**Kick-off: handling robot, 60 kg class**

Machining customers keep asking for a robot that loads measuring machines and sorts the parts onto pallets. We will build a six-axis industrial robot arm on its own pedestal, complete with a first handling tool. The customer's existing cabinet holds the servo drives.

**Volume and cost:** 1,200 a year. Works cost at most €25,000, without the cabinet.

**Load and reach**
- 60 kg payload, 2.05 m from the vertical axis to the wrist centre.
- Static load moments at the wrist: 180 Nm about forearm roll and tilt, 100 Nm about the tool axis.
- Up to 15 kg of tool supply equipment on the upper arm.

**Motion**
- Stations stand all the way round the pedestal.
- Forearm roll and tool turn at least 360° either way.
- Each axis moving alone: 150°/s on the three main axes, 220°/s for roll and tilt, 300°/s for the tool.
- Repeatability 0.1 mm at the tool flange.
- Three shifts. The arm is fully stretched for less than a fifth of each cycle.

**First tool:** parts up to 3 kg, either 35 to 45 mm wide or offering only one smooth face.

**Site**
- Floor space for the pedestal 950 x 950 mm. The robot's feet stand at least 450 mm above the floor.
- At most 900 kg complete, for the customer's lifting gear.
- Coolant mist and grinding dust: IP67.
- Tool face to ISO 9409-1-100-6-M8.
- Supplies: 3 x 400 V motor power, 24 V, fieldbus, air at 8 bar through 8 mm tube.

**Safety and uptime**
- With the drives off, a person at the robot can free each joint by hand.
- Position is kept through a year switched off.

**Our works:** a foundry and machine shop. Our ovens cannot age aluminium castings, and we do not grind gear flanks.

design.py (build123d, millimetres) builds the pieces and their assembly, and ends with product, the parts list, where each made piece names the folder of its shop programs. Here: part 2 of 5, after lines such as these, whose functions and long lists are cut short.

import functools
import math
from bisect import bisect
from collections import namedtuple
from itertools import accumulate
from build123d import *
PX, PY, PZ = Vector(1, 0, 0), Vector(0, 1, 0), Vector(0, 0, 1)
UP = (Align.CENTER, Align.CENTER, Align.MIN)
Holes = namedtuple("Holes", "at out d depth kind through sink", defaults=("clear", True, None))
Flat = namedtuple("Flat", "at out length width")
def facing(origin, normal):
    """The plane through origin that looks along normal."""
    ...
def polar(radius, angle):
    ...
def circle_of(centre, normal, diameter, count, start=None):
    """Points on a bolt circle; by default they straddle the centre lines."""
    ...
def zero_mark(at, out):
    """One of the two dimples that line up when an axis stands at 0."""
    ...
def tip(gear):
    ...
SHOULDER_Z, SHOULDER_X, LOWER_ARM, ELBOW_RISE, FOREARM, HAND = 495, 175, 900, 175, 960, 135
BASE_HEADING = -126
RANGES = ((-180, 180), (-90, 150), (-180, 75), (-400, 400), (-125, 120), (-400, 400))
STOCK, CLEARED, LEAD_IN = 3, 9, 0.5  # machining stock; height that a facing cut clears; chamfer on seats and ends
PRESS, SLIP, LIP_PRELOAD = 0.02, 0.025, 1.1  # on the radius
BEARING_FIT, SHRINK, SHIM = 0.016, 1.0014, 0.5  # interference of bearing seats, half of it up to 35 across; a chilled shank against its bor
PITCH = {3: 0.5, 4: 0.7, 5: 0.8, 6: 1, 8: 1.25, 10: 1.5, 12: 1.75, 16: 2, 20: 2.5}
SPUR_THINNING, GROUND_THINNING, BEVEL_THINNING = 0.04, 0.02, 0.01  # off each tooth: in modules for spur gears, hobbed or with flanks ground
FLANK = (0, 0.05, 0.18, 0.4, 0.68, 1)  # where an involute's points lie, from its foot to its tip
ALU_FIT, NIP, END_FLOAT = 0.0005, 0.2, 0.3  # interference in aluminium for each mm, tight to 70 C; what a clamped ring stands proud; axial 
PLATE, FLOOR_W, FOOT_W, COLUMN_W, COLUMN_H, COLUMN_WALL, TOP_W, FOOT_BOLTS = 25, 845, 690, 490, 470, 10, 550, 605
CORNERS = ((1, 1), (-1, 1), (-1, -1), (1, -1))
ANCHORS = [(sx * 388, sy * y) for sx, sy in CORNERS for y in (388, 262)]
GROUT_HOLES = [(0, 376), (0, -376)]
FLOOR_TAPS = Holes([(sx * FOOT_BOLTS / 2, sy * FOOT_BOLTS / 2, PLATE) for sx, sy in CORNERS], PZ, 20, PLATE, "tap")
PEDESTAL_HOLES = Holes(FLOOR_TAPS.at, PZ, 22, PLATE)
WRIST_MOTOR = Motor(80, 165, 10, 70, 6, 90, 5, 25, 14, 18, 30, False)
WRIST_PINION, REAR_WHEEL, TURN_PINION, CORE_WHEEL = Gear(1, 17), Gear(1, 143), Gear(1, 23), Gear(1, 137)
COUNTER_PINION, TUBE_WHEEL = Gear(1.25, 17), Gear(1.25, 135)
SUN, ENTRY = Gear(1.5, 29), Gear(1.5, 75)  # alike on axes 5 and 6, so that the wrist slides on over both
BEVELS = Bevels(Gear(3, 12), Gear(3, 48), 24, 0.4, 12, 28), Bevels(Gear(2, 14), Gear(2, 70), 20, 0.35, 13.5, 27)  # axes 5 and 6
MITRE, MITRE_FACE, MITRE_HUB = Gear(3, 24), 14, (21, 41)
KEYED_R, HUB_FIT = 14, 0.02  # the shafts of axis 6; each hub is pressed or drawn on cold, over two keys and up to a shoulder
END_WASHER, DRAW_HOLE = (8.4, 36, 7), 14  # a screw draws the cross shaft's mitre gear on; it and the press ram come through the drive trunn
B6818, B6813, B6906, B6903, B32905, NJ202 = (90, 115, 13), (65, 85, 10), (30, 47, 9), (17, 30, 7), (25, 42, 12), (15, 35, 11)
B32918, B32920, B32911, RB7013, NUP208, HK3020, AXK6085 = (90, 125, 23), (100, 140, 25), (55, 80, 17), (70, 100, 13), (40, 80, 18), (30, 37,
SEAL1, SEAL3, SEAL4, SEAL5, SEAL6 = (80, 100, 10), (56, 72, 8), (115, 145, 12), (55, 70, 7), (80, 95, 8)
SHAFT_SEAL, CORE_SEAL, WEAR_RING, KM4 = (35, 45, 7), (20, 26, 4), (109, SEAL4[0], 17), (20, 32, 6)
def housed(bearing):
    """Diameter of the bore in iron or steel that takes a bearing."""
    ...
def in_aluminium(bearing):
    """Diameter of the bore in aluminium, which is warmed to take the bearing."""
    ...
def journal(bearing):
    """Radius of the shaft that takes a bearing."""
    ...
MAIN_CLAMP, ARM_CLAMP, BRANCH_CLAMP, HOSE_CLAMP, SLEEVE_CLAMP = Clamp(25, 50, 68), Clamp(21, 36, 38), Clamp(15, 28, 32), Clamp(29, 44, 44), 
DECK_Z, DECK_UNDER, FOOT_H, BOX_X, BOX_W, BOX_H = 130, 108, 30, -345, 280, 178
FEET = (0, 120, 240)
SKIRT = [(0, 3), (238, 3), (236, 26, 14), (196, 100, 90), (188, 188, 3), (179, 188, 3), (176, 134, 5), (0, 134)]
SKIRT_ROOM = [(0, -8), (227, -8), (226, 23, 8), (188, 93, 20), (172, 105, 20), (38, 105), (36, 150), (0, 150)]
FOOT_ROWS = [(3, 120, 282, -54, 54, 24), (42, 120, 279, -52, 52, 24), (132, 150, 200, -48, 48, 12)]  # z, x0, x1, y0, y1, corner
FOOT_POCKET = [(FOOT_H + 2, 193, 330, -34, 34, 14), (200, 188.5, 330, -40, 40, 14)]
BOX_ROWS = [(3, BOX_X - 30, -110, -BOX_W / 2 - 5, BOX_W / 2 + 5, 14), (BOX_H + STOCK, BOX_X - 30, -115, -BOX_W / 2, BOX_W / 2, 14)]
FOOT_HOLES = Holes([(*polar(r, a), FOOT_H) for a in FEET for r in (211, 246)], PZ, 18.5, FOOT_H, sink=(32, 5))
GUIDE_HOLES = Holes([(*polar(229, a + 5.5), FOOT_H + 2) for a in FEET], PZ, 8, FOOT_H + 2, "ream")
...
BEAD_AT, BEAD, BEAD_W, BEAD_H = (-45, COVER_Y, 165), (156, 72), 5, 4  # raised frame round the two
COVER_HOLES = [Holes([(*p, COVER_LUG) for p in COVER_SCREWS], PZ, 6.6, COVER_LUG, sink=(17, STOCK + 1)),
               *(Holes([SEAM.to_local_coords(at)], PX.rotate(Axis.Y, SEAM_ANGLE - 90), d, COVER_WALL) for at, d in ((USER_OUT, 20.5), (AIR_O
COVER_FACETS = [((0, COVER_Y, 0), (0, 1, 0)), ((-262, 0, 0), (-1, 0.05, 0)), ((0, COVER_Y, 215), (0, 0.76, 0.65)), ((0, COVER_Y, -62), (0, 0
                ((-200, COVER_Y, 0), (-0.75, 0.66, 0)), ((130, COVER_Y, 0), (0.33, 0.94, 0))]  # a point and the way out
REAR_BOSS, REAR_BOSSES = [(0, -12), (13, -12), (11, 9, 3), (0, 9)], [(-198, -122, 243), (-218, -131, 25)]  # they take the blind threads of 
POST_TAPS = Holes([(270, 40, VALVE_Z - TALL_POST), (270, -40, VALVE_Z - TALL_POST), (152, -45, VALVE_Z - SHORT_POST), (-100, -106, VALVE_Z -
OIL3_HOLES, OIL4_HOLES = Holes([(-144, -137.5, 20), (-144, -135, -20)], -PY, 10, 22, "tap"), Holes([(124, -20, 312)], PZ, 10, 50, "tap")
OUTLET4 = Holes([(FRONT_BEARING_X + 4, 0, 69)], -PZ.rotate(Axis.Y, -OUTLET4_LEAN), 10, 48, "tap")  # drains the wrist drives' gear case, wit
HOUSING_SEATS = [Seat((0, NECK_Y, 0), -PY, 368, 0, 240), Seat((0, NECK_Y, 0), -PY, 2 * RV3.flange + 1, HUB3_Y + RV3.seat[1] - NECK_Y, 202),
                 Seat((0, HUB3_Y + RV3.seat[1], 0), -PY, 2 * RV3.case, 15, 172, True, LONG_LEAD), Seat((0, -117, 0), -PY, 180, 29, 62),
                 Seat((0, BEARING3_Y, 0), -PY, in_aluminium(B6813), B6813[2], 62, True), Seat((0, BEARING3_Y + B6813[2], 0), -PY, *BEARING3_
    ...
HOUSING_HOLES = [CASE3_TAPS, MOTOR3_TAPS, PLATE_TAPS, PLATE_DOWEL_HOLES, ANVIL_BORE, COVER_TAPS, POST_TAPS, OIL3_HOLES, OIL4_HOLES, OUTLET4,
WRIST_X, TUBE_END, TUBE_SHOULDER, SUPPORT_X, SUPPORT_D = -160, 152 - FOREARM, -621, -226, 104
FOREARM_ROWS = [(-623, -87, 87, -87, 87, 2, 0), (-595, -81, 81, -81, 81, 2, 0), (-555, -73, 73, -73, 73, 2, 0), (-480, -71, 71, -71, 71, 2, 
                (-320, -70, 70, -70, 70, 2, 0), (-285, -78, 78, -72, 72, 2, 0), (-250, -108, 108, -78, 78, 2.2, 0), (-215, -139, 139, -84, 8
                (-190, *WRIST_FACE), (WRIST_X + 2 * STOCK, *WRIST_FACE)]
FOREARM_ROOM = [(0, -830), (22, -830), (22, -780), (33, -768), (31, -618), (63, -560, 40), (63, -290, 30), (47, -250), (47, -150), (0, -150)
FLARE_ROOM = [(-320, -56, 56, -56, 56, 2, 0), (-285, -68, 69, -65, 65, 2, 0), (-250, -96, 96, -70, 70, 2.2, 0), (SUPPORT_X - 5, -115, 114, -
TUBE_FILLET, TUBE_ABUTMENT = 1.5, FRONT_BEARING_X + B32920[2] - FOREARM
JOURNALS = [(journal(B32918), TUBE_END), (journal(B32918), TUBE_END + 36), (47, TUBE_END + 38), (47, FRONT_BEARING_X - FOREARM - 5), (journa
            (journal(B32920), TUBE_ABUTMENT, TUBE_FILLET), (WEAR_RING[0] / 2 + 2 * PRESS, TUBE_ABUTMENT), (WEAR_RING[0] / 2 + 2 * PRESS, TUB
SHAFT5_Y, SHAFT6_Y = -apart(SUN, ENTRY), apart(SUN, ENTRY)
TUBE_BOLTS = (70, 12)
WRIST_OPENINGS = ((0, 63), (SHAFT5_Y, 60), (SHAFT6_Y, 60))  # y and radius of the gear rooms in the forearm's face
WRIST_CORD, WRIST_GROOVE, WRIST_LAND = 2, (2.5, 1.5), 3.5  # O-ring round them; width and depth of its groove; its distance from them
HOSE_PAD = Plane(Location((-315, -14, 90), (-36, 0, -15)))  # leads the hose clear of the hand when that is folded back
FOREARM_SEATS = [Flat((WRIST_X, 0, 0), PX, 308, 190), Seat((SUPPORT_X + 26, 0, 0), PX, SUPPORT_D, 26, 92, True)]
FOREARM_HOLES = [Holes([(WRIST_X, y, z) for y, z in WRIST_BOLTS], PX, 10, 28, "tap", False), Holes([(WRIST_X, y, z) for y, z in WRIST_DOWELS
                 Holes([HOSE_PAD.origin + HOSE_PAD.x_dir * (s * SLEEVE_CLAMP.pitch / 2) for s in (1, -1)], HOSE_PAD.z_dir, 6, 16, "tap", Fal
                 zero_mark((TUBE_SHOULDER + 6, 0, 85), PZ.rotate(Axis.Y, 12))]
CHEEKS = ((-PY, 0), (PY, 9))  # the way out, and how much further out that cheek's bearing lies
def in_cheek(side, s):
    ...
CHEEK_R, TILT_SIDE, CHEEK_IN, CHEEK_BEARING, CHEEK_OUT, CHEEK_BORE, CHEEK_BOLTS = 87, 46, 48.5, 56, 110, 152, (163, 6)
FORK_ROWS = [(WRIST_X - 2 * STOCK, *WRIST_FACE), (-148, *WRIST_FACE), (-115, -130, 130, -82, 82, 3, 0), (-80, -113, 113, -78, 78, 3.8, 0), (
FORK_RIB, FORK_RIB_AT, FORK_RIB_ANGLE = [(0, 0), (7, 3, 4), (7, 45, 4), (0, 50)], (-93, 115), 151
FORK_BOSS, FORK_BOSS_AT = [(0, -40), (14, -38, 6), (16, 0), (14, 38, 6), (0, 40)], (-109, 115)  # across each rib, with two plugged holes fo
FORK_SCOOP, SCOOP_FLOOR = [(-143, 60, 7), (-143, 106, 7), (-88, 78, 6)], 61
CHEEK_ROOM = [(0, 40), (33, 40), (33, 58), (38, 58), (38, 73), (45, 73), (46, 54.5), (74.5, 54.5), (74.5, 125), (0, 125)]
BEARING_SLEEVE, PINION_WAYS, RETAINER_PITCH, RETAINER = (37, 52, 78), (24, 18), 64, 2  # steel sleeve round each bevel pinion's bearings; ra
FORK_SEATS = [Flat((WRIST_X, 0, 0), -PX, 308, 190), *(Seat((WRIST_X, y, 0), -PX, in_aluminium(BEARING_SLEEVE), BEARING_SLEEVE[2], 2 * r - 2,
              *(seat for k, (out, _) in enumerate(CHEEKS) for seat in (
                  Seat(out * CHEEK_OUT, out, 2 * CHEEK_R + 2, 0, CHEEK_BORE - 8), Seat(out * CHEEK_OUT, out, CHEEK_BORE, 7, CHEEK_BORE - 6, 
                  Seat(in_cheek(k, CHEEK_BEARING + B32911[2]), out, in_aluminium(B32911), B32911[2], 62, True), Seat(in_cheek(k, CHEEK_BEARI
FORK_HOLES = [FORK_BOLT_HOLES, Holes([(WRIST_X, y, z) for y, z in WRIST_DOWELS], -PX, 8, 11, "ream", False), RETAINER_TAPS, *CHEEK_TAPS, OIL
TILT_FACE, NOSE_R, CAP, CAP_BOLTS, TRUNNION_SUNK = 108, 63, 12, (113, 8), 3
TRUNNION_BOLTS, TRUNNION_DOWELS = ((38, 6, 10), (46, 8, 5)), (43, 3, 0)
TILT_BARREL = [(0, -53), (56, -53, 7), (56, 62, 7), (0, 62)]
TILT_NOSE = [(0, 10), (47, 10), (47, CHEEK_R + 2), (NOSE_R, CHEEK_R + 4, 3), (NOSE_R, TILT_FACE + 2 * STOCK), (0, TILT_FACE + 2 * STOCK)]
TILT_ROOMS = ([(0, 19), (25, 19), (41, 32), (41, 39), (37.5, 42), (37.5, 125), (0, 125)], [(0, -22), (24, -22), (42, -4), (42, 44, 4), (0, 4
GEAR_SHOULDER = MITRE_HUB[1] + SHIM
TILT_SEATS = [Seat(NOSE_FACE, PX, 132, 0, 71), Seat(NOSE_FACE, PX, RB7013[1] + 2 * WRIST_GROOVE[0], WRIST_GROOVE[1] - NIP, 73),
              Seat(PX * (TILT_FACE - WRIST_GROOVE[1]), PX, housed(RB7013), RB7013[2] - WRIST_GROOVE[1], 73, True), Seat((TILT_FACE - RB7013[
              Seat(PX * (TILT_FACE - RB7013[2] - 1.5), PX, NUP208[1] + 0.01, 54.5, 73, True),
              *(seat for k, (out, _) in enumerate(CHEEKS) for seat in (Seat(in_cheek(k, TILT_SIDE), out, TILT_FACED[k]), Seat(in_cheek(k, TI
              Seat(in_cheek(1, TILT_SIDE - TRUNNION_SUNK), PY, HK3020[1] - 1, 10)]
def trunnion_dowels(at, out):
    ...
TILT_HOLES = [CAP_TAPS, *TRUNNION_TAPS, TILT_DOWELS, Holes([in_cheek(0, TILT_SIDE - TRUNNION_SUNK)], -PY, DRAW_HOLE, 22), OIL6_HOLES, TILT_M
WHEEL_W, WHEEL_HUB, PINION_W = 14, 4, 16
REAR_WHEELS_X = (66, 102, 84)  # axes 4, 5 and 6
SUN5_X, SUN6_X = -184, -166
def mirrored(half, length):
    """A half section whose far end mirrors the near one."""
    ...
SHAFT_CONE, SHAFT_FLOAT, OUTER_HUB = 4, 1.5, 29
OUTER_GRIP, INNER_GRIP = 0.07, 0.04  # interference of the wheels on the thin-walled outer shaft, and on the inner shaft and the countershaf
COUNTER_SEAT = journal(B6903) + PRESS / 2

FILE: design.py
OUTER_SHAFT = mirrored([(11.5, 5), (CORE_SEAL[1] / 2, 5), (CORE_SEAL[1] / 2, 0), (journal(B6906), 0), (journal(B6906), 31), (16, 31), (SHAFT_SEAL[0] / 2, 31 + SHAFT_CONE)],
                       FOREARM + SUN5_X - REAR_WHEELS_X[1] - 2 * B6903[2])


def wrist_pinion_blank(start, gear=WRIST_PINION):
    r, (_, neck, _) = round(WRIST_MOTOR.bore / 2 * SHRINK, 3), pinion_neck(start)
    return [(0, -WRIST_MOTOR.bore_l), (r, -WRIST_MOTOR.bore_l), (r, neck + 1), (tip(gear), start - 1), (tip(gear), start + PINION_W), (0, start + PINION_W)]


def pinion_neck(start):
    """Root radius, start and width of the neck, which gives the hob its run-out and passes the wheel of axis 6."""
    neck = min(start - 11, 24)
    return 7, neck, start - neck


def inner_wheel_blank(gear, seat=journal(B6903)):
    r = seat - INNER_GRIP / 2
    return [(r, 0), (tip(gear), 0), (tip(gear), WHEEL_W), (15, WHEEL_W), (15, WHEEL_W + WHEEL_HUB - 0.5), (10.5, WHEEL_W + WHEEL_HUB - 0.5), (10.5, WHEEL_W + WHEEL_HUB), (r, WHEEL_W + WHEEL_HUB)]


def outer_wheel_blank(gear, length=OUTER_HUB):
    """Its mouth takes a bearing of the inner shaft."""
    r, seat = journal(B6906) - OUTER_GRIP / 2, housed(B6903) / 2
    return [(tip(gear), 0), (tip(gear), WHEEL_W), (19.5, WHEEL_W), (19.5, length - 3), (17.5, length - 3), (17.5, length), (r, length), (r, B6903[2]), (seat, B6903[2]), (seat, 0)]


def entry_wheel_blank(gear, length):
    r = journal(B32905) - PRESS
    return [(r, 0), (tip(gear), 0), (tip(gear), WHEEL_W), (19, WHEEL_W), (19, length - 2), (15.5, length - 2), (15.5, length), (r, length)]


REAR_WHEEL_BLANK, CORE_WHEEL_BLANK, SUN6_BLANK = inner_wheel_blank(REAR_WHEEL, COUNTER_SEAT), inner_wheel_blank(CORE_WHEEL), inner_wheel_blank(SUN)
WHEEL5_BLANK, SUN5_BLANK = outer_wheel_blank(REAR_WHEEL), outer_wheel_blank(SUN)
ENTRY5_BLANK, ENTRY6_BLANK = entry_wheel_blank(ENTRY, WRIST_X - SUN5_X + WHEEL_W), entry_wheel_blank(ENTRY, WRIST_X - SUN6_X + WHEEL_W)
COUNTER_TEETH, TUBE_WHEEL_X, TUBE_WHEEL_W = (72, 99), 135, 25
COUNTER_BLANK = [(0, -10.5), (journal(NJ202), -10.5), (journal(NJ202), 0), (COUNTER_SEAT, 0), (COUNTER_SEAT, 72), (tip(COUNTER_PINION), 72), (tip(COUNTER_PINION), 99),
                 (COUNTER_SEAT, 99), (COUNTER_SEAT, 100), (journal(NJ202), 100), (journal(NJ202), 110.5), (0, 110.5)]
SHAFT_BEARING_R, SLIDING_END, TUBE_PILOT = B6906[1] / 2 + 0.005, B6906[2] - SHAFT_CONE + SHAFT_FLOAT, 45.01  # a sliding fit; a transition fit on the forearm
TUBE_WHEEL_BLANK = [(SHAFT_BEARING_R, -5), (28, -5), (28, 0), (tip(TUBE_WHEEL), 0), (tip(TUBE_WHEEL), TUBE_WHEEL_W), (50, TUBE_WHEEL_W), (50, 27 - SHIM), (TUBE_PILOT, 27 - SHIM),
                    (TUBE_PILOT, 17), (SHAFT_SEAL[1] / 2, 17), (SHAFT_SEAL[1] / 2, SLIDING_END), (SHAFT_BEARING_R, SLIDING_END)]
TUBE_WHEEL_HOLES = Holes(circle_of((0, 0, 0), -PZ, *TUBE_BOLTS), -PZ, 9, 17)
SUPPORT_FACE = SHAFT_CONE + B6906[2] - NIP
SHAFT_SUPPORT = [(SHAFT_SEAL[1] / 2, -9), (42, -9), (42, 0), (SUPPORT_D / 2 + 2 * PRESS, 0), (SUPPORT_D / 2 + 2 * PRESS, SUPPORT_FACE), (in_aluminium(B6906) / 2, SUPPORT_FACE),
                 (in_aluminium(B6906) / 2, SHAFT_CONE), (SHAFT_SEAL[1] / 2, SHAFT_CONE)]
SUPPORT_TAPS = Holes([(0, s * RETAINER_PITCH / 2, SUPPORT_FACE) for s in (1, -1)], PZ, 5, 12, "tap", False)
SEAL_RING = mirrored([(WEAR_RING[0] / 2, TUBE_FILLET), (WEAR_RING[0] / 2 + TUBE_FILLET, 0), (WEAR_RING[1] / 2, 0)], WEAR_RING[2])
PINION_SLEEVE = mirrored([(BEARING_SLEEVE[0] / 2, B32905[2]), (housed(B32905) / 2, B32905[2]), (housed(B32905) / 2, 0), (BEARING_SLEEVE[1] / 2, 0)], BEARING_SLEEVE[2])
BEARING_SPACER = mirrored([(B32905[0] / 2 + 2 * SLIP, 0), (15.3, 0)], BEARING_SLEEVE[2] - 2 * B32905[2])
TRUNNION, TRUNNION_L = [(journal(B32911), 0), (journal(B32911), 30 + SHIM), (31, 30 + SHIM)], (47, 36)
THRUST_Y = SHAFT6_Y + BEVELS[1].front - AXK6085[2]
TRUNNIONS = ([(0, 0), *TRUNNION, (31, TRUNNION_L[0]), (10 - SLIP, TRUNNION_L[0]), (10 - SLIP, TRUNNION_L[0] + 10), (0, TRUNNION_L[0] + 10)],
             [(housed(HK3020) / 2, 0), *TRUNNION, (31, 31.5), (42, 31.5), (42, 34), (AXK6085[0] / 2 - 0.1, 34), (AXK6085[0] / 2 - 0.1, TRUNNION_L[1]), (16, TRUNNION_L[1]), (16, HK3020[2]), (housed(HK3020) / 2, HK3020[2])])
TRUNNION_HOLES = ([Holes(circle_of(PZ * TRUNNION_L[0], PZ, *TRUNNION_BOLTS[0][:2]), PZ, 10.5, TRUNNION_L[0]), trunnion_dowels(PZ * TRUNNION_L[0], PZ), trunnion_dowels((0, 0, 0), -PZ),
                   Holes([PZ * (TRUNNION_L[0] + 10)], PZ, DRAW_HOLE, TRUNNION_L[0] + 10)],
                  [Holes(circle_of((0, 0, 31), PZ, *TRUNNION_BOLTS[1][:2]), PZ, 5.3, 31, sink=(9, 6))])
CROSS_BEARING, CROSS_END, CROWN_SHOULDER = CHEEK_OUT - 3, MITRE_HUB[0] + SHIM, SHAFT6_Y + BEVELS[1].front - 3
CROSS_SHAFT = [(0, CROSS_END), (KEYED_R, CROSS_END), (KEYED_R, GEAR_SHOULDER), (HK3020[0] / 2, GEAR_SHOULDER), (HK3020[0] / 2, CROWN_SHOULDER - LEAD_IN), (HK3020[0] / 2 - 0.2, CROWN_SHOULDER), (KEYED_R, CROWN_SHOULDER),
               (KEYED_R, CROSS_BEARING - SHIM), (journal(B32905), CROSS_BEARING - SHIM), (journal(B32905), CROSS_BEARING + B32905[2]), (0, CROSS_BEARING + B32905[2])]
CROSS_TAP = Holes([PZ * CROSS_END], -PZ, 8, 29, "tap", False)
CROWN_PULLER = Holes([(0, s * 24, BEVELS[1].back) for s in (1, -1)], PZ, 8, SHAFT6_Y + BEVELS[1].back - CROWN_SHOULDER, "tap")
END_WASHER_RING = mirrored([(END_WASHER[0] / 2, 0), (END_WASHER[1] / 2, 0)], END_WASHER[2])
COVER_LIP = CHEEK_BORE / 2 - 4
CHEEK_COVER = [(COVER_LIP, -6), (CHEEK_BORE / 2 - 2 * SLIP, -6), (CHEEK_BORE / 2 - 2 * SLIP, 0), (CHEEK_R, 0), (CHEEK_R, 8, 4), (68, 14, 12), (54, 14), (52, 12.5), (0, 12.5)]
CHEEK_COVERS = (CHEEK_COVER + [(0, 7.5), (COVER_LIP, 7.5)], CHEEK_COVER + [(0, 10), (18.5, 10), (18.5, 9), (in_aluminium(B32905) / 2, 9), (in_aluminium(B32905) / 2, -3), (COVER_LIP, -3)])
COVER_GROOVE = (CHEEK_BORE / 2 - 1.6, -4.4, 2.8)  # root radius, start, width
CHEEK_COVER_HOLES = [Holes(circle_of((0, 0, 5), PZ, *CHEEK_BOLTS), PZ, 4.5, 5, sink=(8, 8)), Holes([PZ * CHEEK_COVER[-1][1]], PZ, 4.5, 0.3, through=False)]
NOSE_CAP = [(44, 0), (NOSE_R, 0), (NOSE_R, CAP, 2), (SEAL6[1] / 2, CAP), (SEAL6[1] / 2, CAP - SEAL6[2]), (44, CAP - SEAL6[2])]
NOSE_CAP_HOLES = Holes(circle_of((0, 0, 6), PZ, *CAP_BOLTS), PZ, 5.5, 6, sink=(9.5, 6))
HUB_BOLTS = (44, 6)
CAP_MARK, FLANGE_MARK = zero_mark((-NOSE_R, 0, CAP / 2), -PX), zero_mark((-62.5, 0, HAND - 9), -PX)
OUTPUT_END = 104 - NIP  # short of the flange, which so clamps the bearing's inner ring
OUTPUT_SHAFT = [(0, MITRE_HUB[0]), (KEYED_R, MITRE_HUB[0]), (KEYED_R, GEAR_SHOULDER), (journal(NUP208), GEAR_SHOULDER), (journal(NUP208), GEAR_SHOULDER + NUP208[2]), (25, GEAR_SHOULDER + NUP208[2]),
                (25, 78), (39, 84), (39, 95), (journal(RB7013), 95), (journal(RB7013), OUTPUT_END), (0, OUTPUT_END)]
OUTPUT_TAPS = Holes(circle_of((0, 0, OUTPUT_END), PZ, *HUB_BOLTS), PZ, 8, 15.5, "tap", False)
# tool flange to ISO 9409-1-100-6-M8: 125 outside, 63 H7 recess, 8 H7 dowel hole
TOOL_BOLTS, FLANGE_T = (100, 6), 14
TOOL_FLANGE = [(0, 104), (35, 104), (35, TILT_FACE), (40, TILT_FACE), (40, HAND - FLANGE_T), (62.5, HAND - FLANGE_T), (62.5, HAND), (31.5, HAND), (31.5, HAND - 6), (0, HAND - 6)]
FLANGE_HOLES = [Holes(circle_of((0, 0, 121), PZ, *HUB_BOLTS), PZ, 9, 17, sink=(14, 8)), Holes(circle_of((0, 0, HAND), PZ, *TOOL_BOLTS), PZ, 8, FLANGE_T, "tap"),
                Holes([(TOOL_BOLTS[0] / 2, 0, HAND)], PZ, 8, 8, "ream", False)]

# ---------------------------------------------------------------- gripper: z from the tool flange's face, x across
ADAPTER_L, ADAPTER_BOLTS, GRIPPER_PLATE, GRIPPER_X, RISER, GRIPPER_BODY = 70, (52, 4), 10, 44, (50, 50, 65), (114, 54, 80)
ADAPTER = [(15, -5), (31.5 - SLIP, -5), (31.5 - SLIP, 0), (62.5, 0), (62.5, 14), (38, 14), (38, ADAPTER_L), (15, ADAPTER_L)]
ADAPTER_HOLES = [Holes(circle_of((0, 0, 14), PZ, *TOOL_BOLTS), PZ, 9, 14), Holes(circle_of((0, 0, ADAPTER_L), PZ, *ADAPTER_BOLTS), PZ, 8, 18, "tap", False),
                 Holes([(TOOL_BOLTS[0] / 2, 0, 0)], -PZ, 8, 9, "ream", False)]
RISER_X = 56
RISER_HOLES = Holes([(14, s * 15, RISER[2]) for s in (1, -1)], PZ, 9, RISER[2])
MANIFOLD_AT, TOOL_CLAMP_X = (-96, 28), 112
# the suction cups look out from the plate's end, square to the fingers, so that either tool meets the work alone
PLATE_END, CUP_PLATE_X, CUP_PLATE, CUPS, CUP_SCREWS = -128, MANIFOLD_AT[0], (88, 48, GRIPPER_PLATE), [(s * 25, 30) for s in (1, -1)], (9, -9)
CUP_PLATE_TAPS = Holes([(x, 0, CUP_PLATE[2] / 2) for x in CUP_SCREWS], -PY, 5, 14, "tap", False)
CUP_PLATE_HOLES = Holes([(CUP_PLATE_X, y, GRIPPER_PLATE) for y in CUP_SCREWS], PZ, 5.5, GRIPPER_PLATE)
JAW, JAW_X, JAW_STROKE = (26, 30, 10), 27, 12
FINGER_OUTLINE, FINGER_W = [(-13, 0), (13, 0), (13, 10), (-2, 10, 4.5), (-8, 92), (-13, 92)], 24
FINGER_HOLES = Holes([(6.5, s * 6, 10) for s in (1, -1)], PZ, 5.5, 10)

# ---------------------------------------------------------------- valve plate: places on the arm housing, and sizes of the units
VALVE_OUTLINE = [(-320, -138), (-100, -154), (205, -154), (296, -60), (286, 200), (200, 262), (70, 255), (-10, 298), (-140, 326), (-320, 262)]
UNITS = {"Vacuum filter": ([(-116, 180), (180, 192)], (114, 114, 85)), "Vacuum ejector": ([(-254, 128), (44, 134)], (124, 60, 50)),
         "Supply valve": ([(-232, 184), (72, 194)], (70, 32, 46)), "Valve island": ([(-18, -48)], (140, 128, 52)), "Air manifold": ([(-2, -137)], (150, 32, 36)),
         "Bus module": ([(-270, -60)], (62, 150, 32)), "Sensor box": ([(-176, -88)], (58, 112, 30)), "Pressure regulator": ([(-70, 278)], (92, 50, 52)),
         "Shut-off valve": ([(-160, 284)], (54, 56, 56))}
UNIT_SCREWS, JACK_L = [(-16, 0), (16, 0)], 22
PLATE_HOSE_CLAMP, PLATE_HOSE_ANGLE = Vector(224, -92), 0
PORTS = {"Vacuum filter": [((-53, 0, 66), -PX), ((53, 0, 66), PX)], "Vacuum ejector": [((-62, 0, 28), -PX), ((20, -10, 50), PZ)],
         "Valve island": [((70, y, 16), PX) for y in range(-52, 29, 16)] + [((-70, 50, 16), -PX)], "Air manifold": [((-64, 0, 36), PZ), ((75, 0, 18), PX)],
         "Pressure regulator": [((30, -25, 30), -PY), ((46, 0, 30), PX)], "Shut-off valve": [((-27, y, z), -PX) for z in (16, 42) for y in (-14, 14)], "Supply valve": [((-35, 6, 36), -PX), ((-35, -6, 18), -PX)],
         "Gripper": [((57, y, z), PX) for y in (-10, 10) for z in (14, 34)], "Suction cup": [((-6, -13, 16), -PY)], "Release valve": [((0, 0, 10), PZ)]}  # push-in fittings: place on the unit, way out
# release air enters each cup through a check valve, whose spring holds it shut against the vacuum
RELEASE_TAP = Holes([(6, -15, 16)], -PY, 8, 6, "tap", False, (11.5, 3))


# ================================================================ features
def broken(profile, edge=LEAD_IN, sharp=None):
    """The half section with its square outside corners chamfered, but for those at radius sharp."""
    area = sum(a[0] * b[1] - b[0] * a[1] for a, b in zip(profile, profile[1:] + profile[:1]))
    out = []
    for a, b, c in zip(profile[-1:] + profile[:-1], profile, profile[1:] + profile[:1]):
        p, q = Vector(b[:2]) - Vector(a[:2]), Vector(c[:2]) - Vector(b[:2])
        square = p.normalized().cross(q.normalized()).Z * math.copysign(1, area) > 0.99
        if edge and square and len(b) == 2 and b[0] not in (0, sharp) and min(p.length, q.length) > 2.5 * edge:
            out += [tuple(Vector(b) - p.normalized() * edge)[:2], tuple(Vector(b) + q.normalized() * edge)[:2]]
        else:
            out.append(b)
    return out if area > 0 else out[::-1]


def outline(points, plane=Plane.XY):
    """A polygon; a third number rounds that corner."""
    with BuildSketch(plane) as sketch:
        Polygon(*(p[:2] for p in points), align=None)
        for p in points:
            if len(p) > 2:
                fillet(sketch.vertices().sort_by_distance((*p[:2], 0))[0], p[2])
    return sketch.sketch


def turned(profile, at=(0, 0, 0), axis=PZ, mode=Mode.ADD):
    plane = facing(at, axis)
    revolve(outline(profile, Plane(plane.origin, plane.x_dir, -plane.y_dir)), Axis(plane.origin, axis), mode=mode)


def ring(r0, r1, z0, z1):
    return [(r0, z0), (r1, z0), (r1, z1), (r0, z1)]


def block(rows, plane=Plane.XY, mode=Mode.ADD):
    """A drafted block through rounded rectangles (z, x0, x1, y0, y1, corner)."""
    sections = []
    for z, x0, x1, y0, y1, corner in rows:
        with BuildSketch(plane.offset(z)) as sketch:
            with Locations(((x0 + x1) / 2, (y0 + y1) / 2)):
                RectangleRounded(x1 - x0, y1 - y0, corner)
        sections.append(sketch.sketch)
    loft(sections, ruled=True, mode=mode)


def pad(at, out, length, width, below, above=STOCK, corner=5, mode=Mode.ADD):
    """A cast pad under a small flat face, with its draft."""
    block([(z, -length / 2 - s, length / 2 + s, -width / 2 - s, width / 2 + s, corner) for z, s in ((-below, below / 20), (above, 0))], facing(at, out), mode)


def drafted_end(at, out):
    """Trims an end that lies across the parting z = 0 to a ridge, which leaves machining stock on both slopes."""
    for s in (1, -1):
        split(bisect_by=facing(Vector(at) + out * (STOCK + 2), (out + PZ * (0.025 * s)).normalized()), keep=Keep.BOTTOM)


def drill_size(holes):
    """Diameter and full depth of the drill that makes these holes."""
    if holes.kind == "tap":
        return round((holes.d - PITCH[holes.d]) * 20) / 20, holes.depth + 2 * PITCH[holes.d]
    return (holes.d - 0.2, holes.depth + 1) if holes.kind == "ream" else (holes.d, holes.depth)


def drilled(*sets):
    bits = []
    for holes in sets:
        r, (d, depth) = holes.d / 2, drill_size(holes)
        top = [(0, holes.sink[1]), (holes.sink[0] / 2, holes.sink[1]), (holes.sink[0] / 2, 0), (r, 0)] if holes.sink else [(0, 0.2), (r, 0.2)]
        end = [(r, -holes.depth - 0.5), (0, -holes.depth - 0.5)] if holes.through else [(r, -holes.depth), (d / 2, -holes.depth), (d / 2, -depth), (0, -depth - (0.3 if holes.kind == "mark" else 0.18) * d)]
        with BuildPart() as bit:
            turned(top + end)
        bits += [facing(p, holes.out).location * bit.part for p in holes.at]
    add(bits, mode=Mode.SUBTRACT, clean=False)


def machined(seats):
    for seat in seats:
        if isinstance(seat, Flat):
            with Locations(facing(seat.at, seat.out)):
                Box(seat.length, seat.width, CLEARED, align=UP, mode=Mode.SUBTRACT)
        else:
            r, (long, wide) = seat.d / 2, seat.lead if isinstance(seat.lead, tuple) else (LEAD_IN, LEAD_IN)
            mouth = [(r, -long), (r + wide * (1 + 0.1 / long), 0.1), (0, 0.1)] if seat.fit and seat.lead else [(r, 0.1 if seat.depth else CLEARED), (0, 0.1 if seat.depth else CLEARED)]
            turned([(0, -seat.depth), (r, -seat.depth), *mouth], seat.at, seat.out, Mode.SUBTRACT)


def flank(module, teeth, shift=0.0, thinning=SPUR_THINNING):
    """(radius, half angle) of an involute tooth from root to tip."""
    pitch, angle = module * teeth / 2, math.radians(20)
    base, root, top = pitch * math.cos(angle), pitch - module * (1.25 - shift), pitch + module * (1 + shift)
    half = (math.pi / 2 + 2 * shift * math.tan(angle) - thinning) / teeth + math.tan(angle) - angle
    start = max(base, root)
    radii = [start + (top - start) * f for f in FLANK]
    points = [(r, math.degrees(half - math.tan(a := math.acos(base / r)) + a)) for r in radii]
    return ([(root, points[0][1])] if root < base else []) + points


def toothed(gear, z0, z1, thinning=SPUR_THINNING):
    """Cuts spur teeth, one of them on +x, into a blank."""
    side, step, n = flank(*gear, thinning=thinning), 360 / gear.teeth, len(FLANK)
    left, right = ([Vector(polar(r, s * a)) for r, a in side] for s in (-1, 1))
    tooth = [Edge.make_spline(left[-n:]), Edge.make_line(left[-1], right[-1]), Edge.make_spline(right[::-1][:n]), Edge.make_line(right[0], left[0].rotate(Axis.Z, step))]
    if len(side) > n:
        tooth += [Edge.make_line(*left[:2]), Edge.make_line(right[1], right[0])]
    rim = Wire.combine([edge.rotate(Axis.Z, step * k) for k in range(gear.teeth) for edge in tooth])[0]
    extrude(Plane.XY.offset(z0) * Face(Wire.make_circle(tip(gear) + 2), [rim]), z1 - z0, PZ, mode=Mode.SUBTRACT, clean=False)


def bevelled(gear, mate, face, shift, hub):
    """A straight bevel gear with its apex at the origin and a tooth on +x; hub closes the half section from its back to its front."""
    cone = math.atan2(gear.teeth, mate.teeth)
    reach, virtual = gear.module * math.hypot(gear.teeth, mate.teeth) / 2, gear.teeth / math.cos(cone)
    along, out, small = Vector(math.sin(cone), 0, math.cos(cone)), Vector(math.cos(cone), 0, -math.sin(cone)), 1 - face / reach
    side = [polar(r, a) for r, a in flank(gear.module, virtual, shift, BEVEL_THINNING / gear.module)]
    side = [(side[0][0] - 0.5, side[0][1]), *side]
    left, right = ([along * reach + out * (u - gear.module * virtual / 2) + PY * (s * v) for u, v in side] for s in (-1, 1))
    ends, n = [], len(FLANK)
    for f in (1, small):
        a, b = [p * f for p in left], [p * f for p in right]
        ends.append(Wire([Edge.make_line(a[0], a[-n]), Edge.make_spline(a[-n:]), Edge.make_line(a[-1], b[-1]), Edge.make_spline(b[::-1][:n]), Edge.make_line(b[-n], b[0]), Edge.make_line(b[0], a[0])]))
    root = along * reach - out * (gear.module * (1.25 - shift))
    heel, toe = root * 1.005, root * (small - 0.005)
    turned([(toe.X, toe.Z), (heel.X, heel.Z), *hub])
    with PolarLocations(0, gear.teeth):
        add(Solid.make_loft(ends, True), clean=False)


def section(x, y0, y1, z0, z1, n, mid, slope):
    """The outline across X at x: y0 to y1 wide at height mid, z0 to z1 high; n is 2 for an ellipse and 6 for nearly square. Both halves lean in from mid by slope."""
    y, half, edges = (y0 + y1) / 2, (y1 - y0) / 2, []
    for high in (z1 - mid, z0 - mid):
        lean = min(slope * abs(high), 0.6 * half)
        turns = [k * math.pi / 400 for k in range(401)]
        rise = [abs(math.sin(t)) ** (2 / n) if 0 < k < 400 else 0 for k, t in enumerate(turns)]
        fine = [complex(y + (half - lean * r) * math.copysign(abs(math.cos(t)) ** (2 / n), math.cos(t)), mid + high * r) for t, r in zip(turns, rise)]
        run = [0, *accumulate(abs(b - a) for a, b in zip(fine, fine[1:]))]
        spots = [(bisect(run, s := run[-1] * k / 12) - 1, s) for k in range(1, 12)]
        points = [fine[0], *(fine[i] + (fine[i + 1] - fine[i]) * ((s - run[i]) / (run[i + 1] - run[i])) for i, s in spots), fine[-1]]
        ways = [Vector(0, -lean, way * high).normalized() * (run[-1] / 12) for way in (1, -1)]
        edges.append(Edge.make_spline([Vector(x, p.real, p.imag) for p in points], ways, parameters=list(range(13)), scale=False))
    return Wire(edges)


def even(rows, count=20):
    """Rows at even steps, on curves that pass through the given ones and never overshoot them."""
    steps = [math.hypot(b[0] - a[0], max(abs(v - u) for u, v in zip(a[1:5], b[1:5]))) for a, b in zip(rows, rows[1:])]
    rates = [[(v - u) / h for u, v in zip(a, b)] for a, b, h in zip(rows, rows[1:], steps)]
    slopes = [rates[0], *([2 * p * q / (p + q) if p * q > 0 else 0 for p, q in zip(a, b)] for a, b in zip(rates, rates[1:])), rates[-1]]
    out = []
    for i in range(count):
        s, k = i * sum(steps) / (count - 1), 0
        while k < len(steps) - 1 and s > steps[k]:
            s, k = s - steps[k], k + 1
        t, h = s / steps[k], steps[k]
        out.append([(1 + 2 * t) * (1 - t) ** 2 * a + t * (1 - t) ** 2 * h * p + t * t * (3 - 2 * t) * b + t * t * (t - 1) * h * q for a, b, p, q in zip(rows[k], rows[k + 1], slopes[k], slopes[k + 1])])
    return out


def sculpted(rows, wall=0.0, at=Plane.XY, draft=1.5):
    """A smooth solid along X through rows (x, y0, y1, z0, z1, n, mid); with wall, the room inside it, which runs past both ends."""
    if wall:
        near = [(rows[max(k - 1, 0)], rows[min(k + 1, len(rows) - 1)]) for k in range(len(rows))]
        rows = [[r[0], *(r[i] + wall * math.hypot(1, (b[i] - a[i]) / (b[0] - a[0])) * (1 if i % 2 else -1) for i in range(1, 5)), *r[5:]] for r, (a, b) in zip(rows, near)]
        rows[0][0] -= 1
        rows[-1][0] += 1
    return Solid.make_loft([at * section(*r, math.tan(math.radians(draft))) for r in even(rows)])


def lathe_piece(profile, *holes):
    with BuildPart() as piece:
        turned(broken(profile))
        if holes:
            drilled(*holes)
    return piece.part


def gear_piece(profile, gear, span, *holes, thinning=SPUR_THINNING):
    with BuildPart() as piece:
        turned(broken(profile, sharp=tip(gear)))
        if holes:
            drilled(*holes)
        toothed(gear, *span, thinning)
    return piece.part


def cut_circles(points, diameter):
    with Locations(*[tuple(p)[:2] for p in points]):
        Circle(diameter / 2, mode=Mode.SUBTRACT)


# ================================================================ castings: outside, cored room, machining
def casting(outside, rooms, seats, holes):
    with BuildPart() as piece:
        add(outside)
        add(rooms, mode=Mode.SUBTRACT)
        machined(seats)
        drilled(*holes)
    return piece.part


@functools.cache
def base_outside():
    with BuildPart() as box:
        block(BOX_ROWS)
        turned([(0, 120), (181, 120), (184, 200), (0, 200)], mode=Mode.SUBTRACT)
        split(bisect_by=Plane.YZ.offset(BOX_X))
    with BuildPart() as base:
        turned(SKIRT)
        for angle in FEET:
            block(FOOT_ROWS, Plane.XY.rotated((0, 0, angle)))
            block(FOOT_POCKET, Plane.XY.rotated((0, 0, angle)), Mode.SUBTRACT)
            turned([(0, -STOCK), (45, -STOCK), (46, 5), (0, 5)], polar(230, angle))
        add(box.part)
        length, width, top = PAWL_POCKET
        block([(z, -length / 2 - wall - 2, length / 2 + wall + 2, PAWL_AT.Y - width / 2 - wall, PAWL_AT.Y + width / 2 + wall, 12) for z, wall in ((3, 14), (top, 10))])  # the pawl's pocket, and its neck
        block([(z, -w, w, PAWL_AT.Y, -181, 4) for z, w in ((70, 37), (top, 34))])
    return base.part


def pawl_slot(z, inset=0):
    """A row of the pawl's pocket."""
    x, y = PAWL_POCKET[0] / 2 - inset, PAWL_POCKET[1] / 2 - inset
    return z, -x, x, PAWL_AT.Y - y, PAWL_AT.Y + y, 2


@functools.cache
def base_room():
    """Under the deck, and the connector box behind it"""
    with BuildPart() as room:
        turned(SKIRT_ROOM)
        for angle in FEET:
            block([(-10, 180, 300, -50, 50, 12), (120, 178, 300, -50, 50, 12)], Plane.XY.rotated((0, 0, angle)), Mode.SUBTRACT)
        length, width, top = PAWL_POCKET
        block([(z, -length / 2 - 14, length / 2 + 14, -300, PAWL_AT.Y + width / 2 + 12, 12) for z in (-10, 120)], mode=Mode.SUBTRACT)
        turned([(0, 0), (19, 0), (17, 66, 6), (0, 66)], PAWL_AT, PY, Mode.SUBTRACT)  # boss for the pawl's bolt
        block([pawl_slot(z) for z in (2, top + 1)])
        for s in (1, -1):
            pad((0, PAWL_AT.Y + s * PAWL_GUIDE[1] / 2, PAWL_GUIDE[2] / 2 - 5), PY * -s, PAWL_GUIDE[0], PAWL_GUIDE[2] + 10, 3, mode=Mode.SUBTRACT)
        block([(z, -300, BULKHEAD_X + BULKHEAD, -136, 136, 12) for z in (-10, 20)], mode=Mode.SUBTRACT)
        block([(z, -300, BULKHEAD_X + BULKHEAD, -114, 114, 12) for z in (0, 120)], mode=Mode.SUBTRACT)
        block([(12, BOX_X + 16, -192, -131, 131, 10), (BOX_H - 16, BOX_X + 16, -192, -131, 131, 10)])
        block([(z, -240, BULKHEAD_X, -105, 105, 10) for z in (16, 107)])
        pad((BULKHEAD_X, 0, BASE_CLAMP.Z + MAIN_CLAMP.height / 2), -PX, *CABLE_WINDOW, BULKHEAD + 5, 5, 12)
        pad((HATCH_X, 0, BOX_H), PZ, *HATCH_WINDOW, 20, 10, 8)
        pad((BOX_X, 0, PANEL_Z), -PX, *PANEL_WINDOW, 20, 5, 8)
    return room.part


def make_base():
    length, width, top = PAWL_GUIDE
    with BuildPart() as base:
        add(casting(base_outside(), base_room(), BASE_SEATS, BASE_HOLES))
        with Locations((0, PAWL_AT.Y)):
            Box(length + 2, width, top + 1, align=UP, mode=Mode.SUBTRACT)
    return base.part

@functools.cache
def frame_outside():
    with BuildPart() as frame:
        turned(TURNTABLE)
        turned(MOTOR1_BOSS, (MOTOR1_AT.X, 0, 0))
        turned(HORN, PZ * HORN_Z, PY)
        (x, y, z), half = FRAME_CLAMP, ARM_CLAMP.pitch / 2 + 10  # a rib and a web carry the cable clamps
        block([(0, x - half - 4, x + half + 4, 240, z + 6, 4), (14 - y, x - half, x + half, 244, z + STOCK, 4)], Plane.XZ)
        x, y, z = BRANCH_AT
        block([(level, x - 27 - s, 45, z - 17 - s, z + 17 + s, 8) for level, s in ((-y - STOCK, 0.5), (0, 1), (18, 0))], Plane.XZ)
        add(sculpted(NECK_ROWS, at=Plane((0, 0, 0), PZ, PY)))
        turned(DRUM, on_axis2(0), PY)
        pad(MOTOR2_AT, PY, 184, 184, 20, corner=22)
        block([(y, SHOULDER_X - w, SHOULDER_X + w, 650, top, 3) for y, w, top in ((-8, 9, 670), (0, 10, 671), (78, 8, 669))], Plane.XZ)  # rib for the zero mark
    return frame.part


@functools.cache
def frame_room():
    """The gear cases of axes 1 and 2"""
    with BuildPart() as room:
        turned(GEAR1_ROOM)
        turned([(0, FRAME_TOP), (52, FRAME_TOP), (54, 312), (0, 314)])
        turned(MOTOR1_ROOM, (MOTOR1_AT.X, 0, 0))
        block(NECK_ROOM)
        turned(GEAR2_ROOM, on_axis2(0), PY)
    return room.part


def make_frame():
    return casting(frame_outside(), frame_room(), FRAME_SEATS, FRAME_HOLES)


def arm_beam(wall):
    """The lower arm's bowed beam, eight-sided, crowned toward the parting."""
    sections = []
    for z, half, inner, outer in ARM_ROWS:
        x, a, b, bevel, corner = half - wall, inner - wall, outer + wall, ARM_BEVEL - 0.6 * wall, 22 - wall
        side = [(x - bevel, b + 2, corner), (x, b + bevel, corner), (x, a - bevel, corner), (x - bevel, a - 2, corner)]
        sections.append(outline([(0, b), *side, (0, a), *((-u, v, r) for u, v, r in side[::-1])], Plane.XY.offset(z)))
    loft(sections)


@functools.cache
def lower_arm_outside():
    with BuildPart() as arm:
        arm_beam(0)
        turned(SHOULDER_HUB, axis=PY)
        turned(ELBOW_HUB, (0, 0, LOWER_ARM), PY)
        block([(x, -118, top, 128, LUG2_R + more, 3) for x, top, more in ((-STOP2.lug, -82, 0), (0, -81, 1), (STOP2.lug, -82, 0))], Plane.YZ)  # lug for the dampers of axis 2
        block([(x, -190, top, STOP3_PAD_Z - w, STOP3_PAD_Z + w, 4) for x, top, w in ((-56, -161, 15), (0, -159, 17), (56, -161, 15))], Plane.YZ)  # seat for the stop of axis 3
        block([(x, -198 + less, -165 - less, LOWER_ARM + 112, LOWER_ARM + MARK3_R - less, 3) for x, less in ((-13, 0.5), (0, 0), (13, 0.5))], Plane.YZ)  # boss for the zero mark
    return arm.part


@functools.cache
def lower_arm_room():
    with BuildPart() as room:
        arm_beam(ARM_WALL)
        with Locations((0, -100, 0), (0, -167, LOWER_ARM)):
            Cylinder(150, 70, rotation=(90, 0, 0), mode=Mode.SUBTRACT)
        pad((0, -192, STOP3_PAD_Z), -PY, 116, 30, 20, 0, mode=Mode.SUBTRACT)
        for at in ARM_CLAMPS:
            pad(at, PY, 60, 28, 25, 0, mode=Mode.SUBTRACT)
        turned(SHOULDER_ROOM, axis=PY)
        turned(ELBOW_ROOM, (0, 0, LOWER_ARM), PY)
        turned(SHOULDER_CUP, axis=PY)
    return room.part


def make_lower_arm():
    return casting(lower_arm_outside(), lower_arm_room(), ARM_SEATS, ARM_HOLES)


@functools.cache
def housing_skin():
    return sculpted(HOUSING_ROWS, at=HOUSING_PLANE)


@functools.cache
def arm_housing_outside():
    with BuildPart() as housing:
        add(housing_skin())
        turned([(0, 4), (139, 4), (140, 0), *NECK[2:]], axis=PY)
        for at in REAR_BOSSES:
            turned(REAR_BOSS, at, -PY)
        for first in (STOP3_ANGLES[0], STOP3_ANGLES[1] - STOP3_SPAN):  # stop lugs of axis 3
            loft([outline([polar(r, first + a) for r, a in ((120, -draft), (outer, -draft), (outer, STOP3_SPAN + draft), (120, STOP3_SPAN + draft))], Plane.XZ.offset(y))
                  for y, outer, draft in ((60, 181, 1), (STOCK - NECK_Y, 178, 0))], ruled=True)
    return housing.part


@functools.cache
def arm_housing_room():
    """Motor room, the opening under the cover, and the gear cases of axis 3 and of the wrist drives"""
    with BuildPart() as room:
        add(sculpted(HOUSING_ROWS, HOUSING_WALL, HOUSING_PLANE))
        split(bisect_by=Plane.YZ.offset(FRONT_BEARING_X - 12), keep=Keep.BOTTOM)
        for at in COVER_TAPS.at:  # bosses are slim, since only the thin wall feeds them
            turned([(0, -25), (8, -22), (8, -7), (12, -3), (12, 10), (0, 10)], at, SEAM.z_dir, Mode.SUBTRACT)
        for at in POST_TAPS.at:
            turned([(0, -23), (8.5, -23, 4), (9, -7), (15, -4), (17, 45), (0, 45)], at, PZ, Mode.SUBTRACT)
        turned(ring(0, 10, -45, 20), OIL4_HOLES.at[0], PZ, Mode.SUBTRACT)
        turned(ring(0, 12, 0, OUTLET4.depth), OUTLET4.at[0], -OUTLET4.out, Mode.SUBTRACT)
        with Locations(SEAM.offset(STOCK)):
            Box(760, 700, 330, align=UP)
        turned(GEAR_BLOCK, on_axis4(0), PX, Mode.SUBTRACT)
        turned(COUNTER_BLOCK, on_axis4(0, COUNTER), PX, Mode.SUBTRACT)
        turned(GEAR3_WALL, axis=PY, mode=Mode.SUBTRACT)
        pad(MOTOR3_AT, PY, 128, 128, 20, STOCK + 1, 18, Mode.SUBTRACT)
        turned(ring(0, 61, -75, -5), MOTOR3_AT, PY, Mode.SUBTRACT)
        turned(GEAR4_ROOM, on_axis4(0), PX)
        turned(COUNTER_ROOM, on_axis4(0, COUNTER), PX)
        turned(GEAR3_ROOM, axis=PY)
        turned([(0, -52), (50, -52, 10), (52, 10), (0, 10)], MOTOR3_AT, PY)
        for k, at in enumerate(CASE3_TAPS.at):  # bosses for the threads; the two higher ones keep their screws out of the oil
            high = 39 if k in (3, 4) else 34
            turned([(0, 10), (13, 10), (12, high, 4), (0, high)], at, PY, Mode.SUBTRACT)
    return room.part


@functools.cache
def seam_points():
    """The seam between arm housing and cover, in its own plane: each point with the way inward."""
    rim = SEAM.to_local_coords((housing_skin() & Face.make_rect(2000, 2000, SEAM)).face()).outer_wire()
    points = [rim.position_at(k / 72) for k in range(72)]
    if sum(a.cross(b).Z for a, b in zip(points, points[1:] + points[:1])) < 0:
        points.reverse()
    return [(Vector(p.X, p.Y), PZ.cross(b - a).normalized()) for a, p, b in zip(points[-1:] + points[:-1], points, points[1:] + points[:1])]


def seam_face(inset, height=0.0):
    rim = seam_points() + seam_points()[:1]
    spans = [rim[k:k + 10] for k in range(0, len(rim) - 1, 9)]
    return Face(Wire([Edge.make_spline([p + way * inset + PZ * height for p, way in span], [span[k][1].cross(PZ) for k in (0, -1)], parameters=list(range(10))) for span in spans]))


def make_arm_housing():
    with BuildPart() as housing:
        add(arm_housing_outside())
        add(arm_housing_room(), mode=Mode.SUBTRACT)
        extrude(SEAM * (seam_face(SEAM_LAND - 20) - seam_face(SEAM_LAND)), CLEARED, SEAM.z_dir, mode=Mode.SUBTRACT)
        machined(HOUSING_SEATS + SEAM_SEATS)
        drilled(*HOUSING_HOLES)
    return housing.part


def cover_body(wall, scoop):
    """The cover's faceted body in the seam's plane, less a scoop at each screw."""
    with BuildPart() as body:
        loft([seam_face(wall + h * COVER_DRAFT, h) for h in (-STOCK - wall, COVER_DEPTH)], ruled=True)
        for point, out in COVER_FACETS:
            facet = facing(point, Vector(out).normalized()).offset(-wall)
            split(bisect_by=Plane(SEAM.location.inverse() * facet.location), keep=Keep.BOTTOM)
        for at in COVER_SCREWS:
            inward = min(seam_points(), key=lambda p: (p[0] - Vector(at)).length)[1]
            block([(h, -30, r, -r, r, r - 1) for h, r in scoop], Plane(Vector(at), inward, PZ), Mode.SUBTRACT)
    return body.part


@functools.cache
def cover_room():
    return cover_body(COVER_WALL, ((-20, 12.5), (COVER_DEPTH, 20)))


def cover_bead():
    plane, (x, y) = Plane(SEAM.location.inverse() * facing(BEAD_AT, PY).location), (size / 2 for size in BEAD)
    with BuildPart() as bead:
        for side, mode in ((1, Mode.ADD), (-1, Mode.SUBTRACT)):
            block([(h, -x - w, x + w, -y - w, y + w, 16 + w) for h, w in ((-1, side * (BEAD_W / 2 + BEAD_H)), (BEAD_H, side * BEAD_W / 2))], plane, mode)
    return bead.part


@functools.cache
def cover_casting():
    with BuildPart() as cover:
        add(cover_body(0, ((COVER_LUG + STOCK, 9), (COVER_DEPTH, 15))))
        add(cover_bead())
        add(cover_room(), mode=Mode.SUBTRACT)
        split(bisect_by=Plane.XY)
    return cover.part


def make_housing_cover():
    with BuildPart() as cover:
        add(cover_casting())
        split(bisect_by=Plane.XY.offset(SEAM_GAP))
        drilled(*COVER_HOLES)
    return cover.part


def seam_window():
    with BuildSketch() as window:
        add(seam_face(SEAM_GASKET_W))
        cut_circles(COVER_SCREWS, 24)
    return window.sketch


def make_seam_gasket():
    with BuildPart() as sheet:
        with BuildSketch():
            add(seam_face(0))
            add(seam_window(), mode=Mode.SUBTRACT)
            cut_circles(COVER_SCREWS, 12)
        extrude(amount=SEAM_GASKET, dir=PZ)
    return sheet.part


def hose_boss():
    with BuildPart() as boss:
        pad(HOSE_PAD.origin + Vector(0, -4, 11), PZ, 66, 42, 54, 0)
        split(bisect_by=HOSE_PAD, keep=Keep.BOTTOM)
    return boss.part


@functools.cache
def forearm_outside():
    with BuildPart() as tube:
        add(sculpted(FOREARM_ROWS))
        drafted_end(PX * WRIST_X, PX)
        turned([(0, TUBE_END - 6), (48, TUBE_END - STOCK), (54, -645), (61, -641), (61, -627), (84, -624), (84, -618), (0, -618)], axis=PX)
        add(hose_boss())
    return tube.part


@functools.cache
def forearm_room():
    with BuildPart() as room:
        turned(FOREARM_ROOM, axis=PX)
        add(sculpted(FLARE_ROOM))
        turned(ring(0, 63, SUPPORT_X + 26, -150), axis=PX)
        for y, r in WRIST_OPENINGS[1:]:
            turned([(0, -212), (36, -212, 3), (44, -203), (r, -202, 3), (r, -150), (0, -150)], (0, y, 0), PX)
    return room.part


def journal_profile():
    return broken([(15, TUBE_END), *JOURNALS, *((r, JOURNALS[-1][1] + 10) for r in (JOURNALS[-1][0], 15))], sharp=15)


def make_forearm():
    with BuildPart() as tube:
        add(forearm_outside())
        add(forearm_room(), mode=Mode.SUBTRACT)
        turned([*(p for p in journal_profile()[:-1] if p[0] < 90), (100, JOURNALS[-1][1]), (100, TUBE_END - 10), (15, TUBE_END - 10)], axis=PX, mode=Mode.SUBTRACT)
        machined(FOREARM_SEATS)
        drilled(*FOREARM_HOLES)
    return tube.part


@functools.cache
def wrist_fork_outside():
    with BuildPart() as fork:
        add(sculpted(FORK_ROWS))
        drafted_end(PX * WRIST_X, -PX)
        end = CHEEK_OUT + STOCK
        turned([(0, -end - 4), (CHEEK_R, -end), (CHEEK_R, end), (0, end + 4)], axis=PY)
        for s in (1, -1):
            turned(FORK_RIB, (FORK_RIB_AT[0], s * FORK_RIB_AT[1]), Vector(polar(1, s * FORK_RIB_ANGLE)))
            turned(FORK_BOSS, (FORK_BOSS_AT[0], s * FORK_BOSS_AT[1]))
            for up in (PZ, -PZ):
                extrude(outline([(x, s * y, r) for x, y, r in FORK_SCOOP[::-s]], facing(up * SCOOP_FLOOR, up)), 26, up, taper=-20, mode=Mode.SUBTRACT)
    return fork.part


@functools.cache
def wrist_fork_room():
    """The throat in which the hand tilts, and the gear cases in the cheeks."""
    swing = 1 - RANGES[4][0]
    with BuildPart() as room:
        corner = Vector(polar(50, swing + 90)) + Vector(polar(175, swing))
        with BuildSketch(Plane.XZ.offset(CHEEK_IN)):
            Polygon((95, -corner.Y), (95, corner.Y), corner, (-50 / math.sin(math.radians(swing)), 0), (corner.X, -corner.Y), align=None)
            Circle(60)
        extrude(amount=-CHEEK_IN - in_cheek(1, CHEEK_IN).Y)
        for s in (1, -1):
            turned([(0, CHEEK_R + 0.5), (NOSE_R + 3, CHEEK_R + 0.5, 4), (NOSE_R + 3, 175), (0, 175)], axis=PX.rotate(Axis.Y, s * swing))
        for k, (out, _) in enumerate(CHEEKS):
            turned(CHEEK_ROOM, in_cheek(k, 0), out)
        for y, r in zip((SHAFT5_Y, SHAFT6_Y), PINION_WAYS):
            turned([(0, -175), (r, -175), (r, -67), (r - 4, -54), (0, -54)], (0, y, 0), PX)
        turned([(0, -175), (12, -175), (12, -155), (40, -155, 3), (40, -122, 12), (0, -98)], axis=PX)
    return room.part


def wrist_seal_face(more=0.0):
    """What the wrist's O-ring encloses, in the plane of the joint."""
    with BuildSketch() as shape:
        for y, r in WRIST_OPENINGS:
            with Locations((y, 0)):
                Circle(r + WRIST_LAND + more)
        fillet([v for v in shape.vertices() if abs(v.Y) > 1], 8 - more)
    return shape.face()


def make_wrist_fork():
    width, depth = WRIST_GROOVE
    with BuildPart() as fork:
        add(casting(wrist_fork_outside(), wrist_fork_room(), FORK_SEATS, FORK_HOLES))
        extrude(Plane.YZ.offset(WRIST_X) * (wrist_seal_face(width / 2) - wrist_seal_face(-width / 2)), depth, PX, mode=Mode.SUBTRACT, clean=False)
    return fork.part


@functools.cache
def tilt_housing_outside():
    with BuildPart() as housing:
        turned(TILT_BARREL, axis=PY)
        for k, (out, _) in enumerate(CHEEKS):
            drafted_end(in_cheek(k, TILT_SIDE), out)
        turned(TILT_NOSE, axis=PX)
        drafted_end(PX * TILT_FACE, PX)
    return housing.part


@functools.cache
def tilt_housing_room():
    with BuildPart() as room:
        turned(TILT_ROOMS[0], axis=PX)
        turned(TILT_ROOMS[1], axis=PY)
        block([(x, -11, 13, -41, 41, 9) for x in (0, 39)], Plane.YZ)  # lets the mitre gear in
    return room.part


def make_tilt_housing():
    return casting(tilt_housing_outside(), tilt_housing_room(), TILT_SEATS, TILT_HOLES)


# ================================================================ pedestal
def make_floor_plate():
    with BuildPart() as plate:
        with BuildSketch():
            RectangleRounded(FLOOR_W, FLOOR_W, 40)
            cut_circles(ANCHORS, 22)
            cut_circles(GROUT_HOLES, 50)
        extrude(amount=PLATE)
        drilled(FLOOR_TAPS)
    return plate.part


def make_pedestal_foot():
    with BuildPart() as plate:
        with BuildSketch():
            RectangleRounded(FOOT_W, FOOT_W, 50)
            Circle(150, mode=Mode.SUBTRACT)
        extrude(amount=PLATE)
        drilled(PEDESTAL_HOLES)
    return plate.part


def make_pedestal_wall():
    with BuildPart() as wall:
        Box(COLUMN_W - COLUMN_WALL, COLUMN_H, COLUMN_WALL, align=UP)
    return wall.part


def on_top_plate(holes):
    return [Vector(p[0], p[1], PLATE).rotate(Axis.Z, BASE_HEADING) for p in holes.at]


TOP_HOLES = [Holes(on_top_plate(FOOT_HOLES), PZ, 16, PLATE, "tap"), Holes(on_top_plate(GUIDE_HOLES)[1:], PZ, 8, PLATE, "ream")]


def make_pedestal_top():
    with BuildPart() as plate:
        with BuildSketch():
            RectangleRounded(TOP_W, TOP_W, 25)
            Circle(60, mode=Mode.SUBTRACT)
        extrude(amount=PLATE)
        drilled(*TOP_HOLES)
    return plate.part


# ================================================================ plates, gaskets and boards
def on_panel(at, points):
    return [(at[0] + x, at[1] + y) for x, y in points]


POWER_HOLES = on_panel(POWER_AT, [(sx * POWER_SCREWS[0] / 2, sy * POWER_SCREWS[1] / 2) for sx, sy in CORNERS])
PANEL_HOLES = [Holes([(*p, SHEET) for p in POWER_HOLES], PZ, 4.2, SHEET), Holes([(*p, SHEET) for p in on_panel(SMB_AT, SMB_POSTS)], PZ, 4.2, SHEET),
               Holes([(*EARTH_AT, SHEET)], PZ, 5.3, SHEET)]
HATCH_HOLES = [Holes([(*p, SHEET) for p in BRAKE_POSTS], PZ, 4.2, SHEET)]


def make_connector_plate():
    """z points into the base"""
    with BuildPart() as plate:
        with BuildSketch():
            RectangleRounded(*PANEL, 8)
            cut_circles(PANEL_SCREWS, 5.5)
            cut_circles([SIGNAL_AT, USER_AT], 20.5)
            cut_circles([AIR_AT], 14.5)
            cut_circles(on_panel(BATTERY_AT, BATTERY_SCREWS), 4.5)
            with Locations(POWER_AT):
                RectangleRounded(*POWER_CUT, 3, mode=Mode.SUBTRACT)
        extrude(amount=SHEET)
        drilled(*PANEL_HOLES)
    return plate.part


def make_base_cover():
    with BuildPart() as plate:
        with BuildSketch():
            RectangleRounded(*HATCH, 8)
            cut_circles(HATCH_SCREWS + GUARD_SCREWS, 5.5)
            cut_circles(BUTTONS, 12.5)
        extrude(amount=SHEET)
        drilled(*HATCH_HOLES)
    return plate.part


def gasket(size, window, screws):
    with BuildPart() as frame:
        with BuildSketch():
            RectangleRounded(*size, 8)
            RectangleRounded(*window, 8, mode=Mode.SUBTRACT)
            cut_circles(screws, 5.5)
        extrude(amount=GASKET)
    return frame.part
